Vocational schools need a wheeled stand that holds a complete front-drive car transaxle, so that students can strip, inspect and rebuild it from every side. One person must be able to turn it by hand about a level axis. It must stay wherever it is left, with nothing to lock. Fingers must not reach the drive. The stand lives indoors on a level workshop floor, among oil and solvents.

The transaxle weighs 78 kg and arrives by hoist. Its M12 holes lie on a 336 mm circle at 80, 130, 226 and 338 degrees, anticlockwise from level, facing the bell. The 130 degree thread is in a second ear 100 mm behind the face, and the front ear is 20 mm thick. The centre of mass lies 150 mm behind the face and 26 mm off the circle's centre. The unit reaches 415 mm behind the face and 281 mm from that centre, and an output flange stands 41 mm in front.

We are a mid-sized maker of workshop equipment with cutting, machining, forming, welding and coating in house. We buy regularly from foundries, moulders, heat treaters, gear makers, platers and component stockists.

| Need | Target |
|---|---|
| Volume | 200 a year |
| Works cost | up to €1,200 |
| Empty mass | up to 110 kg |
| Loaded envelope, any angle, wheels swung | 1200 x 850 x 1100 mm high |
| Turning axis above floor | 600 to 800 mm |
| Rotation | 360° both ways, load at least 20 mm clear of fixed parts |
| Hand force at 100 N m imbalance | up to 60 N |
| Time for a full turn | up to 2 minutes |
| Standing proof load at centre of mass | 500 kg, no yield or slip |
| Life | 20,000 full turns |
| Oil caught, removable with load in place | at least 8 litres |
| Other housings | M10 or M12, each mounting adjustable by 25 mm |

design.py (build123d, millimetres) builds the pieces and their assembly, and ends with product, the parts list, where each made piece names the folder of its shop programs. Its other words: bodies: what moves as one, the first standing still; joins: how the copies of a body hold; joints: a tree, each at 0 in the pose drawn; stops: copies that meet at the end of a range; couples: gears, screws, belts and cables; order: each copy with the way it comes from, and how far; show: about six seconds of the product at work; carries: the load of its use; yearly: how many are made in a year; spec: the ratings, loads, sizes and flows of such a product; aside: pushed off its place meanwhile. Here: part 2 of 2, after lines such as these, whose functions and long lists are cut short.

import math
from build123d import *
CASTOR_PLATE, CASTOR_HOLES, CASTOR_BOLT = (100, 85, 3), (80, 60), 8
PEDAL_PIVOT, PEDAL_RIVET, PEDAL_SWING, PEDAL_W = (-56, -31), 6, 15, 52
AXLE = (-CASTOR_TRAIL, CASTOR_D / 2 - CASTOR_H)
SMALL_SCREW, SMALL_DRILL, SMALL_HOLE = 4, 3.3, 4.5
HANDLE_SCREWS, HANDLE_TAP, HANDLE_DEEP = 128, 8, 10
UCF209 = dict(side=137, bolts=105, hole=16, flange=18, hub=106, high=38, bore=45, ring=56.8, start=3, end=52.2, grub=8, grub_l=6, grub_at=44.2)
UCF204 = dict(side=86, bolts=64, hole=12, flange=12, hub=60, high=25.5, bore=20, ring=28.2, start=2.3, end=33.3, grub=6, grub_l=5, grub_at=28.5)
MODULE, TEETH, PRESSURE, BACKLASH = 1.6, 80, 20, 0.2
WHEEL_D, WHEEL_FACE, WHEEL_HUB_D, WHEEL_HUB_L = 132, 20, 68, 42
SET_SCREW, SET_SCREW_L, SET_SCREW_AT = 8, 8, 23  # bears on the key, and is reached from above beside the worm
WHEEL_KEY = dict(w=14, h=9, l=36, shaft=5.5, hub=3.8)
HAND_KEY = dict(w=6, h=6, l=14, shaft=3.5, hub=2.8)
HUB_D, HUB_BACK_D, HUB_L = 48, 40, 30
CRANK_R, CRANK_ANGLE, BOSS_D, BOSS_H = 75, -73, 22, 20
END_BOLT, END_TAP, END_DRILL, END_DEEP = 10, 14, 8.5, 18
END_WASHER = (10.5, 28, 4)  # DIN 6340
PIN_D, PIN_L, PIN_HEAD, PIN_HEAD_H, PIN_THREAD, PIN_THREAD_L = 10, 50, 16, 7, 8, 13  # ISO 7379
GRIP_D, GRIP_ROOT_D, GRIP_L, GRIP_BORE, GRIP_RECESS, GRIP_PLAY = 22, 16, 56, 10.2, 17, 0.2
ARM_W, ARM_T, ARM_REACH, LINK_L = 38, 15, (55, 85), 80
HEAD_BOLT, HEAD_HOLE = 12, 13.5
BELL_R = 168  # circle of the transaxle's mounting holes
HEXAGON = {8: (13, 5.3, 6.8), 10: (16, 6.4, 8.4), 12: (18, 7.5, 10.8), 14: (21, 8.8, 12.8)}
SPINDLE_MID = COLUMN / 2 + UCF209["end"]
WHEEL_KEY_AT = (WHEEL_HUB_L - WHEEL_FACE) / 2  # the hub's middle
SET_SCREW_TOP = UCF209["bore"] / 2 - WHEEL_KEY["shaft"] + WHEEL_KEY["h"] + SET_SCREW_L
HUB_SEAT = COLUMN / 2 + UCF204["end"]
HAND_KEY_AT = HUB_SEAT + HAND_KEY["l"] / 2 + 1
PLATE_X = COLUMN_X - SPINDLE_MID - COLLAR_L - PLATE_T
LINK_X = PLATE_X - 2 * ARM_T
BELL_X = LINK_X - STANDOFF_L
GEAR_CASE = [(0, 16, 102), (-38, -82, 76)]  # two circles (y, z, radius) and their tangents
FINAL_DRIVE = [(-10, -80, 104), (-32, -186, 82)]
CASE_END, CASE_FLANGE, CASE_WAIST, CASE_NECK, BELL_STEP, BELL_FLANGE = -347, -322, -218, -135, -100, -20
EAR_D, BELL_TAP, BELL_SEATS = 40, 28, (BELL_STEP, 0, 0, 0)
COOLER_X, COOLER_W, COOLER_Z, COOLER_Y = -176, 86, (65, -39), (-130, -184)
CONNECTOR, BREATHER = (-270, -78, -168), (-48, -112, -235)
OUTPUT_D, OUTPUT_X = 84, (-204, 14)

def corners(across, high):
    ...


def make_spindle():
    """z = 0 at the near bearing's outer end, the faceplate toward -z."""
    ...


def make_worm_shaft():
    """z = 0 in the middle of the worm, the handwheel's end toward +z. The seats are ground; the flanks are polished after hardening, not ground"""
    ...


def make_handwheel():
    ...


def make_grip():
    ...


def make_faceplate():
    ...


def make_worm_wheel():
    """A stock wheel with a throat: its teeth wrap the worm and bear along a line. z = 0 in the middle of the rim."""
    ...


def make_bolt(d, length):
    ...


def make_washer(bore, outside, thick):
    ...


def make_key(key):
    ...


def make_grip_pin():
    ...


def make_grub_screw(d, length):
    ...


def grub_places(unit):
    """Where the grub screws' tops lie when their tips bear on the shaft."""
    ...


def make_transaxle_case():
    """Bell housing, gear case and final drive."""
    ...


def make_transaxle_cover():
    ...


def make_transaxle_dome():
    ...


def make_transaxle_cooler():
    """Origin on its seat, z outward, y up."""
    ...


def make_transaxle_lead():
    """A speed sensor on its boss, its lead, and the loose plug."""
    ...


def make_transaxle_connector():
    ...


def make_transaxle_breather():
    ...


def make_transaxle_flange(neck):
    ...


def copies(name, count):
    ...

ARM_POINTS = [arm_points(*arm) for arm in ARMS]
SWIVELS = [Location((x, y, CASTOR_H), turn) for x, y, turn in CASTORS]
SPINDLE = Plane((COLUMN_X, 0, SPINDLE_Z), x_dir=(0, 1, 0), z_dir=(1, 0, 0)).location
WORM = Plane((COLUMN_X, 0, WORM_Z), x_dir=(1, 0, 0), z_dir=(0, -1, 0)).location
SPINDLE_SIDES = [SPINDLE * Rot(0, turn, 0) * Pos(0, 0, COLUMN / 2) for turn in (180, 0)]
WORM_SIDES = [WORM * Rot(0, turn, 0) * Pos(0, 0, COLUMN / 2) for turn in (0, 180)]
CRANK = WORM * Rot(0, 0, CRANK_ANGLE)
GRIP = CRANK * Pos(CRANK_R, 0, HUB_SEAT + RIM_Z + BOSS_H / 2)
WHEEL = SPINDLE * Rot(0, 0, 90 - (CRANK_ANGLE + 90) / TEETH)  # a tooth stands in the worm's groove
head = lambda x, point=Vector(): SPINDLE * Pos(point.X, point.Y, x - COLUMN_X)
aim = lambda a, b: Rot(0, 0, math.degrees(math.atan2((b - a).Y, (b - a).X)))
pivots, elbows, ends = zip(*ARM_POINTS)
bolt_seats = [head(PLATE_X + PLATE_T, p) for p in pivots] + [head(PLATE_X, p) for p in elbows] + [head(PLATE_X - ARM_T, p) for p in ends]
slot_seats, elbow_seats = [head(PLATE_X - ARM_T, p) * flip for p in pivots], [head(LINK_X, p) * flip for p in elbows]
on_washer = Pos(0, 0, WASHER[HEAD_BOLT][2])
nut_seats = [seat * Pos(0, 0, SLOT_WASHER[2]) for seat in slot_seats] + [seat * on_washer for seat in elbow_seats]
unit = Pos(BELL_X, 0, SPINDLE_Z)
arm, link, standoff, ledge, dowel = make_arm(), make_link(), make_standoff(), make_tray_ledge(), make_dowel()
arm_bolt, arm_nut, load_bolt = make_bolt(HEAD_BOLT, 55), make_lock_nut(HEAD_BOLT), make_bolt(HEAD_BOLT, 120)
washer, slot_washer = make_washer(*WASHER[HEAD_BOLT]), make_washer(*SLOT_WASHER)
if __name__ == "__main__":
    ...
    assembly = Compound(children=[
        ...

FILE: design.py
        WHEEL * Pos(0, 0, -SPINDLE_MID) * make_spindle(),  # Spindle-1
        WHEEL * make_worm_wheel(),  # Worm wheel-1

        WHEEL * Pos(UCF209["bore"] / 2 - WHEEL_KEY["shaft"], 0, WHEEL_KEY_AT) * Rot(0, 90, 0) * make_key(WHEEL_KEY),  # Wheel key-1
        WHEEL * Location((SET_SCREW_TOP, 0, SET_SCREW_AT), (0, 90, 0)) * make_grub_screw(SET_SCREW, SET_SCREW_L),  # Wheel set screw-1
        CRANK * make_worm_shaft(),  # Worm shaft-1
        CRANK * Pos(UCF204["bore"] / 2 - HAND_KEY["shaft"], 0, HAND_KEY_AT) * Rot(0, 90, 0) * make_key(HAND_KEY),  # Handwheel key-1
        CRANK * Pos(0, 0, HUB_SEAT) * make_handwheel(),  # Handwheel-1
        CRANK * Pos(0, 0, HUB_SEAT + HUB_L) * make_washer(*END_WASHER),  # End washer-1
        CRANK * Pos(0, 0, HUB_SEAT + HUB_L + END_WASHER[2]) * make_bolt(END_BOLT, 16),  # End bolt-1
        GRIP * make_grip_pin(),  # Grip pin-1
        GRIP * Pos(0, 0, GRIP_PLAY) * make_grip(),  # Grip-1
        head(PLATE_X) * make_faceplate(),  # Faceplate-1
        *[head(PLATE_X - ARM_T, elbow) * aim(elbow, pivot) * arm for pivot, elbow, _ in ARM_POINTS],  # Arm
        *[head(LINK_X, elbow) * aim(elbow, end) * link for _, elbow, end in ARM_POINTS],  # Link
        *[place * standoff for place in [head(BELL_X, end) for end in ends] + [head(BELL_X + BELL_STEP, ends[0])]],  # Standoff
        *[seat * washer for seat in bolt_seats + elbow_seats],  # Washer
        *[seat * slot_washer for seat in slot_seats],  # Slot washer
        *[seat * on_washer * arm_bolt for seat in bolt_seats[:8]],  # Arm bolt
        *[seat * arm_nut for seat in nut_seats],  # Arm nut
        bolt_seats[8] * on_washer * make_bolt(HEAD_BOLT, 220),  # Long load bolt-1
        *[seat * on_washer * load_bolt for seat in bolt_seats[9:]],  # Load bolt
        unit * make_transaxle_case(),  # Transaxle case-1
        unit * make_transaxle_cover(),  # Transaxle cover-1
        unit * Pos(CASE_END - 22, *GEAR_CASE[0][:2]) * make_transaxle_dome(),  # Transaxle dome-1
        unit * Location((COOLER_X, COOLER_Y[0], 0), (90, 0, 0)) * make_transaxle_cooler(),  # Transaxle cooler-1
        unit * make_transaxle_lead(),  # Transaxle lead-1
        unit * Pos(CONNECTOR) * make_transaxle_connector(),  # Transaxle connector-1
        unit * Location(BREATHER, (90, 0, 0)) * make_transaxle_breather(),  # Transaxle breather-1
        unit * Location((OUTPUT_X[0], *FINAL_DRIVE[1][:2]), (0, -90, 0)) * make_transaxle_flange(3),  # Transaxle short flange-1

        unit * Location((OUTPUT_X[1], *FINAL_DRIVE[1][:2]), (0, 90, 0)) * make_transaxle_flange(18),  # Transaxle long flange-1
    ])


def made(folder, material, finish):
    return {"folder": folder, "material": material, "finish": finish}


def bought(name, material, finish, grams, **more):
    return {"bought": name, "material": material, "finish": finish, "grams": grams, **more}


def put(names, way, travel):
    return {"put": [names] if isinstance(names, str) else names, "from": list(way), "travel": travel}


def way_in(names, *moves):
    return {"put": names, "path": [list(move) for move in moves]}


def grub_threads(unit, pitch):
    return [{"male": False, "d": unit["grub"], "pitch": pitch, "from": list(at.position), "to": list((at * Pos(0, 0, -unit["grub_l"])).position)} for at in grub_places(unit)]


def grubs_in(shaft, sides, unit):
    ways = [side * at for side in sides for at in grub_places(unit)]
    return [put(name, (at * Pos(UP)).position - at.position, 70) for name, at in zip(copies(f"{shaft} grub screw", 4), ways)]


def hinge(name, on, place, axis, **more):
    return {"name": name, "type": "hinge", "on": on, "moves": name, "at": list(place.position), "axis": list((place * Pos(axis)).position - place.position), **more}


S235, S355, CRMO = "mild steel S235", "structural steel S355", "alloy steel 42CrMo4"  # the 42CrMo4 is bought quenched and tempered
BLACK, RED = "#1c1c1e paint", "#a3141c paint"
CASTOR, BRAKED = "swivel castor 75 x 35 nylon, plate 100 x 85, 200 kg", "swivel castor with brake 75 x 35 nylon, plate 100 x 85, 200 kg"
BIG_UNIT, WORM_UNIT = "square flange ball bearing unit, bore 45, bolts 105 apart", "square flange ball bearing unit, bore 20, bolts 64 apart"
TRANSAXLE = "automatic transaxle, complete vehicle unit, drained"
TRANSAXLE_PARTS = [f"Transaxle {part}-1" for part in ("case", "cover", "dome", "cooler", "lead", "connector", "breather", "short flange", "long flange")]
BELL_THREADS = [{"male": False, "d": HEAD_BOLT, "pitch": 1.75, "from": [x, end.X, end.Y], "to": [x - BELL_TAP, end.X, end.Y]} for x, (_, _, end) in zip(BELL_SEATS, ARM_POINTS)]
HUB_THREAD = {"male": False, "d": SET_SCREW, "pitch": 1.25, "from": [WHEEL_HUB_D / 2, 0, SET_SCREW_AT], "to": [UCF209["bore"] / 2 + WHEEL_KEY["hub"], 0, SET_SCREW_AT]}
CASTOR_NAMES = [("Braked castor", 1), ("Braked castor", 2), ("Castor", 1), ("Castor", 2)]
WASHERS, SLOT_WASHERS, ARM_BOLTS, ARM_NUTS = copies("Washer", 16), copies("Slot washer", 4), copies("Arm bolt", 8), copies("Arm nut", 8)
BIG_SCREWS, BIG_WASHERS, WORM_SCREWS, WORM_WASHERS = [copies(f"{shaft} bearing {part}", 8) for shaft in ("Spindle", "Worm") for part in ("screw", "washer")]
NUT_STRIPS, HOUSINGS, PINS = copies("Spindle nut strip", 4) + copies("Worm nut strip", 4), copies("Spindle bearing", 2) + copies("Worm bearing", 2), copies("Bearing pin", 8)
UP, DOWN, LEFT, RIGHT, FRONT, REAR = (0, 0, 1), (0, 0, -1), (-1, 0, 0), (1, 0, 0), (0, -1, 0), (0, 1, 0)

product = {
    "name": "Rotating transaxle training stand",
    "yearly": 200,
    "pieces": {
        "Long rail": made("long_rail", S355, BLACK),
        "End rail": made("end_rail", S355, BLACK),
        "Cross rail": made("cross_rail", S355, BLACK),
        "Bearer": made("bearer", S355, BLACK),
        "Tray ledge": made("tray_ledge", S235, BLACK),
        "Castor pad": made("castor_pad", S235, BLACK),
        "Foot plate": made("foot_plate", S355, BLACK),
        "Column": made("column", S355, BLACK),
        "Spindle nut strip": made("spindle_nut_strip", S355, BLACK),
        "Worm nut strip": made("worm_nut_strip", S355, BLACK),
        "Gear floor": made("gear_floor", S235, BLACK),
        "Cap": made("cap", "steel DC01", BLACK),
        "Tray": made("tray", "steel DC01", "#2c2c2f paint"),
        "Spindle": made("spindle", S355, RED),
        "Faceplate": made("faceplate", S355, RED),  # its front and the washers' seats stay bare, so that the arms grip on steel
        "Arm": made("arm", CRMO, "blackened steel"),
        "Link": made("link", CRMO, "blackened steel"),
        "Standoff": made("standoff", CRMO, "blackened steel"),
        "Worm shaft": made("worm_shaft", "case-hardening steel 16MnCr5", "blackened steel"),
        "Handwheel": made("handwheel", "aluminium A356", "polished aluminium"),  # the foundry delivers it as T6
        "Grip": made("grip", "acetal (POM)", "black plastic"),
        "Worm wheel": bought("stock worm wheel DIN 3975, throated, module 1.6, 80 teeth, for a right-hand worm of 32, CuSn12, bore 45 H7 with keyway and M8",
                             "phosphor bronze", "bronze", 2390, threads=[HUB_THREAD]),  # 260 MPa on its flanks at the rated torque; its teeth bear 320 N m
        "Tray handle": bought("bow handle, 128 between centres, M4", "aluminium 6063-T6", "polished aluminium", 29,
                              threads=[{"male": False, "d": SMALL_SCREW, "pitch": 0.7, "from": [x, 0, 0], "to": [x, HANDLE_TAP, 0]} for x in (-HANDLE_SCREWS / 2, HANDLE_SCREWS / 2)]),
        # Every screw in a tapped hole goes in with medium threadlocker, which is not listed as a join
        "Grip pin": bought("shoulder screw 10 x 50, M8, ISO 7379, 12.9", "alloy steel 12.9", "bright steel", 45,
                           threads=[{"male": True, "d": PIN_THREAD, "pitch": 1.25, "from": [0, 0, -2.8], "to": [0, 0, -PIN_THREAD_L]}]),
        "Wheel key": bought("parallel key DIN6885 A 14 x 9 x 36, steel C45", "steel C45", "bright steel", 32),
        "Wheel set screw": {"bought": "ISO4026 M8x8"},
        "Bearing pin": bought("slotted spring pin ISO 8752 5 x 24, heavy duty, 17.54 kN", "spring steel", "blackened steel", 2.2),
        "Handwheel key": bought("parallel key DIN6885 A 6 x 6 x 14, steel C45", "steel C45", "bright steel", 3.5),
        "End washer": bought("heavy washer DIN6340 M10, 28 x 4, hardened", "steel C45", "zinc steel", 17),
        "Slot washer": bought("heavy washer DIN6340 M12, 35 x 5, hardened", "steel C45", "zinc steel", 32),
        "End bolt": {"bought": "ISO4017 M10x16", "finish": "blackened steel"},
        "Cap screw": {"bought": "ISO7380 M3x6", "finish": "blackened steel"},
        "Handle screw": {"bought": "ISO7380 M4x8"},
        "Castor bolt": {"bought": "ISO4017 M8x12"},
        "Spindle bearing screw": {"bought": "ISO4017 M14x45 10.9", "finish": "blackened steel"},  # at 130 N m, before the spindle goes in
        "Spindle bearing washer": {"bought": "ISO7089 M14", "finish": "blackened steel"},
        "Worm bearing screw": {"bought": "ISO4762 M10x35", "finish": "blackened steel"},
        "Worm bearing washer": {"bought": "ISO7089 M10", "finish": "blackened steel"},
        "Washer": {"bought": "ISO7089 M12"},  # 300 HV
        "Arm bolt": {"bought": "ISO4017 M12x55 10.9", "finish": "blackened steel"},  # at 120 N m, on degreased faces free of paint
        "Arm nut": bought("full-height nylon-insert lock nut ISO 7040 M12, class 10", "steel class 10", "zinc steel", 17,
                          threads=[{"male": False, "d": HEAD_BOLT, "pitch": 1.75, "from": [0, 0, 0], "to": [0, 0, HEXAGON[HEAD_BOLT][2]]}]),  # proof load 88 kN, for 50 kN of preload
        "Load bolt": {"bought": "ISO4017 M12x120 10.9", "finish": "blackened steel"},  # at 90 N m
        "Long load bolt": {"bought": "ISO4017 M12x220 10.9", "finish": "blackened steel"},  # likewise; this length is sold as DIN 933
        "Spindle grub screw": {"bought": "ISO4026 M8x6"},  # the grub screws come with the bearing units
        "Worm grub screw": {"bought": "ISO4026 M6x5"},
        "Spindle bearing": bought(BIG_UNIT, "cast iron", BLACK, 1890),
        "Near bearing ring": bought(BIG_UNIT, "bearing steel 100Cr6", RED, 306, threads=grub_threads(UCF209, 1.25)),
        "Far bearing ring": bought(BIG_UNIT, "bearing steel 100Cr6", "blackened steel", 306, threads=grub_threads(UCF209, 1.25)),
        "Worm bearing": bought(WORM_UNIT, "cast iron", "#12261f paint", 540),

        "Worm bearing ring": bought(WORM_UNIT, "bearing steel 100Cr6", "blackened steel", 72, threads=grub_threads(UCF204, 1)),
        **{f"{name} {part}": bought(unit_name, material, finish, grams) for name, unit_name in (("Castor", CASTOR), ("Braked castor", BRAKED))
           for part, material, finish, grams in (("plate", "zinc steel", "zinc steel", 295), ("fork", "zinc steel", "zinc steel", 350), ("wheel", "PA6", "#dcd8cc plastic", 150))},
        "Brake pedal": bought(BRAKED, "zinc steel", "black paint", 70),
        "Transaxle case": bought(TRANSAXLE, "aluminium A380", "#b4b6b9 paint", 74000, threads=BELL_THREADS),
        "Transaxle cover": bought(TRANSAXLE, "steel DC01", "black paint", 1500),
        "Transaxle dome": bought(TRANSAXLE, "aluminium A380", "polished aluminium", 600),
        "Transaxle cooler": bought(TRANSAXLE, "aluminium 3003-H14", "#a4a6a9 paint", 900),
        "Transaxle lead": bought(TRANSAXLE, "PA6", "black plastic", 50),
        "Transaxle connector": bought(TRANSAXLE, "PA6", "#a8641c plastic", 20),
        "Transaxle breather": bought(TRANSAXLE, "PA6", "black plastic", 15),
        "Transaxle short flange": bought(TRANSAXLE, "steel C45", "#4a4b4e paint", 360),
        "Transaxle long flange": bought(TRANSAXLE, "steel C45", "#4a4b4e paint", 650),
    },
    "bodies": {
        "frame": ["Column-1"],
        # With the load off and the nuts slack, each arm slides 30 and swings 60 to 85 degrees either way, and each link 135 or more.
        # Bolted up on bare steel (friction 0.15), they slip at 1.9 times the rated load, and count as one body with the spindle
        "spindle": ["Spindle-1", "Faceplate-1", "Worm wheel-1", "Wheel key-1", "Wheel set screw-1", "Long load bolt-1", "Near bearing ring-1", "Far bearing ring-1",
                    *copies("Spindle grub screw", 4), *copies("Arm", 4), *copies("Link", 4), *copies("Standoff", 5), *copies("Load bolt", 3),
                    *WASHERS, *SLOT_WASHERS, *ARM_BOLTS, *ARM_NUTS, *TRANSAXLE_PARTS],
        "crank": ["Worm shaft-1", "Handwheel-1", "Handwheel key-1", "End washer-1", "End bolt-1", "Grip pin-1", *copies("Worm bearing ring", 2), *copies("Worm grub screw", 4)],
        "grip": ["Grip-1"],
        **{f"{body} {k + 1}": [f"{name} {part}-{n}"] for k, (name, n) in enumerate(CASTOR_NAMES) for body, part in (("swivel", "fork"), ("wheel", "wheel"))},
        **{f"brake {n}": [f"Brake pedal-{n}"] for n in (1, 2)},
    },
    "joins": [  # all welds are MIG fillets and butts
        *[[a, b, "weld"] for a in copies("Long rail", 2) for b in ["Cross rail-1", *copies("End rail", 2), *copies("Tray ledge", 2)]],
        *[[a, b, "weld"] for a in copies("Bearer", 2) for b in ("Cross rail-1", "End rail-2", "Foot plate-1")],
        *[[f"Castor pad-{k + 1}", b, "weld"] for k in range(4) for b in (f"Long rail-{k % 2 + 1}", f"End rail-{k // 2 + 1}")],
        *[["Foot plate-1", b, "weld"] for b in ("Cross rail-1", "End rail-2", "Column-1")],
        *[[strip, "Column-1", "weld"] for strip in NUT_STRIPS],  # plug welds, ground flush
        *[["Gear floor-1", strip, "weld"] for strip in NUT_STRIPS[:4]],  # tacked to their ends, through the spindle's openings
        ["Faceplate-1", "Spindle-1", "weld"],  # an 8 mm fillet round the collar, and the bevel in front filled and ground flush
        *[[pin, b, "press"] for k, pin in enumerate(PINS) for b in (HOUSINGS[k // 2], "Column-1")],
        *[["Tray-1", b, "rests"] for b in copies("Tray ledge", 2)],  # it lifts out by its handles
    ],
    "joints": [
        hinge("crank", "frame", WORM, UP),
        hinge("spindle", "frame", SPINDLE, UP),
        hinge("grip", "crank", GRIP, UP),
        *[hinge(f"swivel {k + 1}", "frame", swivel, UP) for k, swivel in enumerate(SWIVELS)],
        *[hinge(f"wheel {k + 1}", f"swivel {k + 1}", swivel * Pos(AXLE[0], 0, AXLE[1]), REAR) for k, swivel in enumerate(SWIVELS)],
        *[hinge(f"brake {n}", f"swivel {n}", SWIVELS[n - 1] * Pos(PEDAL_PIVOT[0], 0, PEDAL_PIVOT[1]), FRONT, range=[0, PEDAL_SWING],
                holds_by=[f"Brake pedal-{n}", f"Braked castor fork-{n}"]) for n in (1, 2)],  # held by the castor's own over-centre spring
    ],
    "stops": [{"joint": f"brake {n}", "at": at, "between": [f"Brake pedal-{n}", f"Braked castor {part}-{n}"]} for n in (1, 2) for at, part in ((0, "fork"), (PEDAL_SWING, "wheel"))],
    "couples": [{"follows": "spindle", "drive": "crank", "ratio": -1 / TEETH, "between": ["Worm wheel-1", "Worm shaft-1"]}],
    "order": [
        {"put": ["Long rail-1"]},
        put(copies("End rail", 2), REAR, 60),
        put("Cross rail-1", UP, 80),
        put("Long rail-2", REAR, 60),
        put(copies("Bearer", 2), UP, 80),
        put(copies("Tray ledge", 2), UP, 80),
        put(copies("Castor pad", 4), DOWN, 30),
        put("Foot plate-1", UP, 30),
        {"group": "column", "steps": [{"put": ["Column-1"]}, put(NUT_STRIPS[:4], UP, 240), put("Gear floor-1", DOWN, 470), put(NUT_STRIPS[4:], UP, 130)]},
        put("@column", UP, 30),
        *[put([f"{name} {part}-{n}" for part in ("plate", "fork", "wheel")] + [f"Brake pedal-{n}"] * (name != "Castor"), DOWN, 30) for name, n in CASTOR_NAMES],
        *[way_in(copies("Castor bolt", 16)[k::4], (0, 0, -12.3), (2 * x, 2 * y, 0)) for k, (x, y) in enumerate(corners(*CASTOR_HOLES))],
        put(["Spindle bearing-1", "Near bearing ring-1"], LEFT, 30),  # a stepped plug centres each on its opening
        put(["Spindle bearing-2", "Far bearing ring-1"], RIGHT, 30),
        *[put(names, way, 50) for k, way in ((0, LEFT), (1, RIGHT)) for names in (BIG_WASHERS[4 * k:4 * k + 4], BIG_SCREWS[4 * k:4 * k + 4], PINS[2 * k:2 * k + 2])],
        put("Worm wheel-1", UP, 240),  # it stands on the floor, and the spindle's lead-in lifts it
        {"group": "spindle", "steps": [{"put": ["Spindle-1"]}, put("Faceplate-1", LEFT, 30)]},
        put("@spindle", LEFT, 270),
        {**put("Wheel key-1", UP, 160), "aside": {"Worm wheel-1": [-(WHEEL_HUB_L + WHEEL_KEY["l"]) / 2 - 1, 0, 0]}},  # laid in from above; the wheel then slides over it
        way_in(["Worm shaft-1"], (0, 0, 4), (0, -200, 0)),  # it lies in the wheel's throat on a foil of half the backlash while its bearings are fixed
        put(["Worm bearing-1", "Worm bearing ring-1"], FRONT, 80),
        put(["Worm bearing-2", "Worm bearing ring-2"], REAR, 50),
        *[put(names, way, 40) for k, way in ((0, FRONT), (1, REAR)) for names in (WORM_WASHERS[4 * k:4 * k + 4], WORM_SCREWS[4 * k:4 * k + 4], PINS[2 * k + 4:2 * k + 6])],
        put("Handwheel key-1", (math.cos(math.radians(CRANK_ANGLE)), 0, math.sin(math.radians(CRANK_ANGLE))), 15),
        put("Handwheel-1", FRONT, 50),
        put("End washer-1", FRONT, 40),
        put("End bolt-1", FRONT, 40),
        put("Grip-1", FRONT, 20),
        put("Grip pin-1", FRONT, 80),
        *grubs_in("Spindle", SPINDLE_SIDES, UCF209),
        *grubs_in("Worm", WORM_SIDES, UCF204),
        put("Wheel set screw-1", UP, 140),  # once the wheel has centred itself on the worm
        put("Cap-1", UP, 30),  # over 400 g of grease, in which the wheel dips
        put(copies("Cap screw", 2), UP, 12),
        {"group": "load", "steps": [
            {"put": TRANSAXLE_PARTS},
            put("Standoff-5", (0, ARM_POINTS[0][2].X / BELL_R, ARM_POINTS[0][2].Y / BELL_R), 80),
            put(copies("Standoff", 4), RIGHT, 60),
            put(copies("Link", 4), RIGHT, 30),
            put(WASHERS[8:12], RIGHT, 30),
            put(["Long load bolt-1", *copies("Load bolt", 3)], RIGHT, 240),
            put(copies("Arm", 4), RIGHT, 30),
            put(WASHERS[4:8], RIGHT, 30),
            put(ARM_BOLTS[4:], RIGHT, 70),
            *[way_in([name], (-lift, 0, 0), (0, 2 * elbow.X, 2 * elbow.Y)) for names, lift in ((WASHERS[12:], 23), (ARM_NUTS[4:], 21)) for name, (_, elbow, _) in zip(names, ARM_POINTS)]]},
        put("@load", LEFT, 150),
        *[way_in(names, (way, 0, 0), (0, math.copysign(300, way), 0)) for names, way in ((WASHERS[:4], 10), (ARM_BOLTS[:4], 57), (SLOT_WASHERS, -27), (ARM_NUTS[:4], -27))],
        {"group": "tray", "steps": [{"put": ["Tray-1"]}, put(copies("Tray handle", 2), UP, 20), put(copies("Handle screw", 4), DOWN, 20)]},
        way_in(["@tray"], (0, 0, 50), (0, -650, 0)),
    ],
    "show": [
        {"move": {"brake 1": PEDAL_SWING, "brake 2": PEDAL_SWING}, "seconds": 0.5},
        {"move": {"crank": 720}, "seconds": 1.5, "steady": True},
        {"move": {"crank": 180 * TEETH}, "seconds": 4.5, "steady": True},
    ],
    "carries": [{"on": ["Transaxle case-1"], "newtons": 4140}],  # 500 kg with the transaxle's own 78
    "spec": {
        "size": [1000, None, None],
        "work": [{"drive": "crank", "by": "hand", "out": "spindle", "travel": 360 / TEETH, "newtons": 130000}],  # one turn, against the rated imbalance
        "loads": [{"joint": "spindle", "newton_metres": 130}],  # 500 kg at the transaxle's middle, which lies 26 off the axis
    },
}
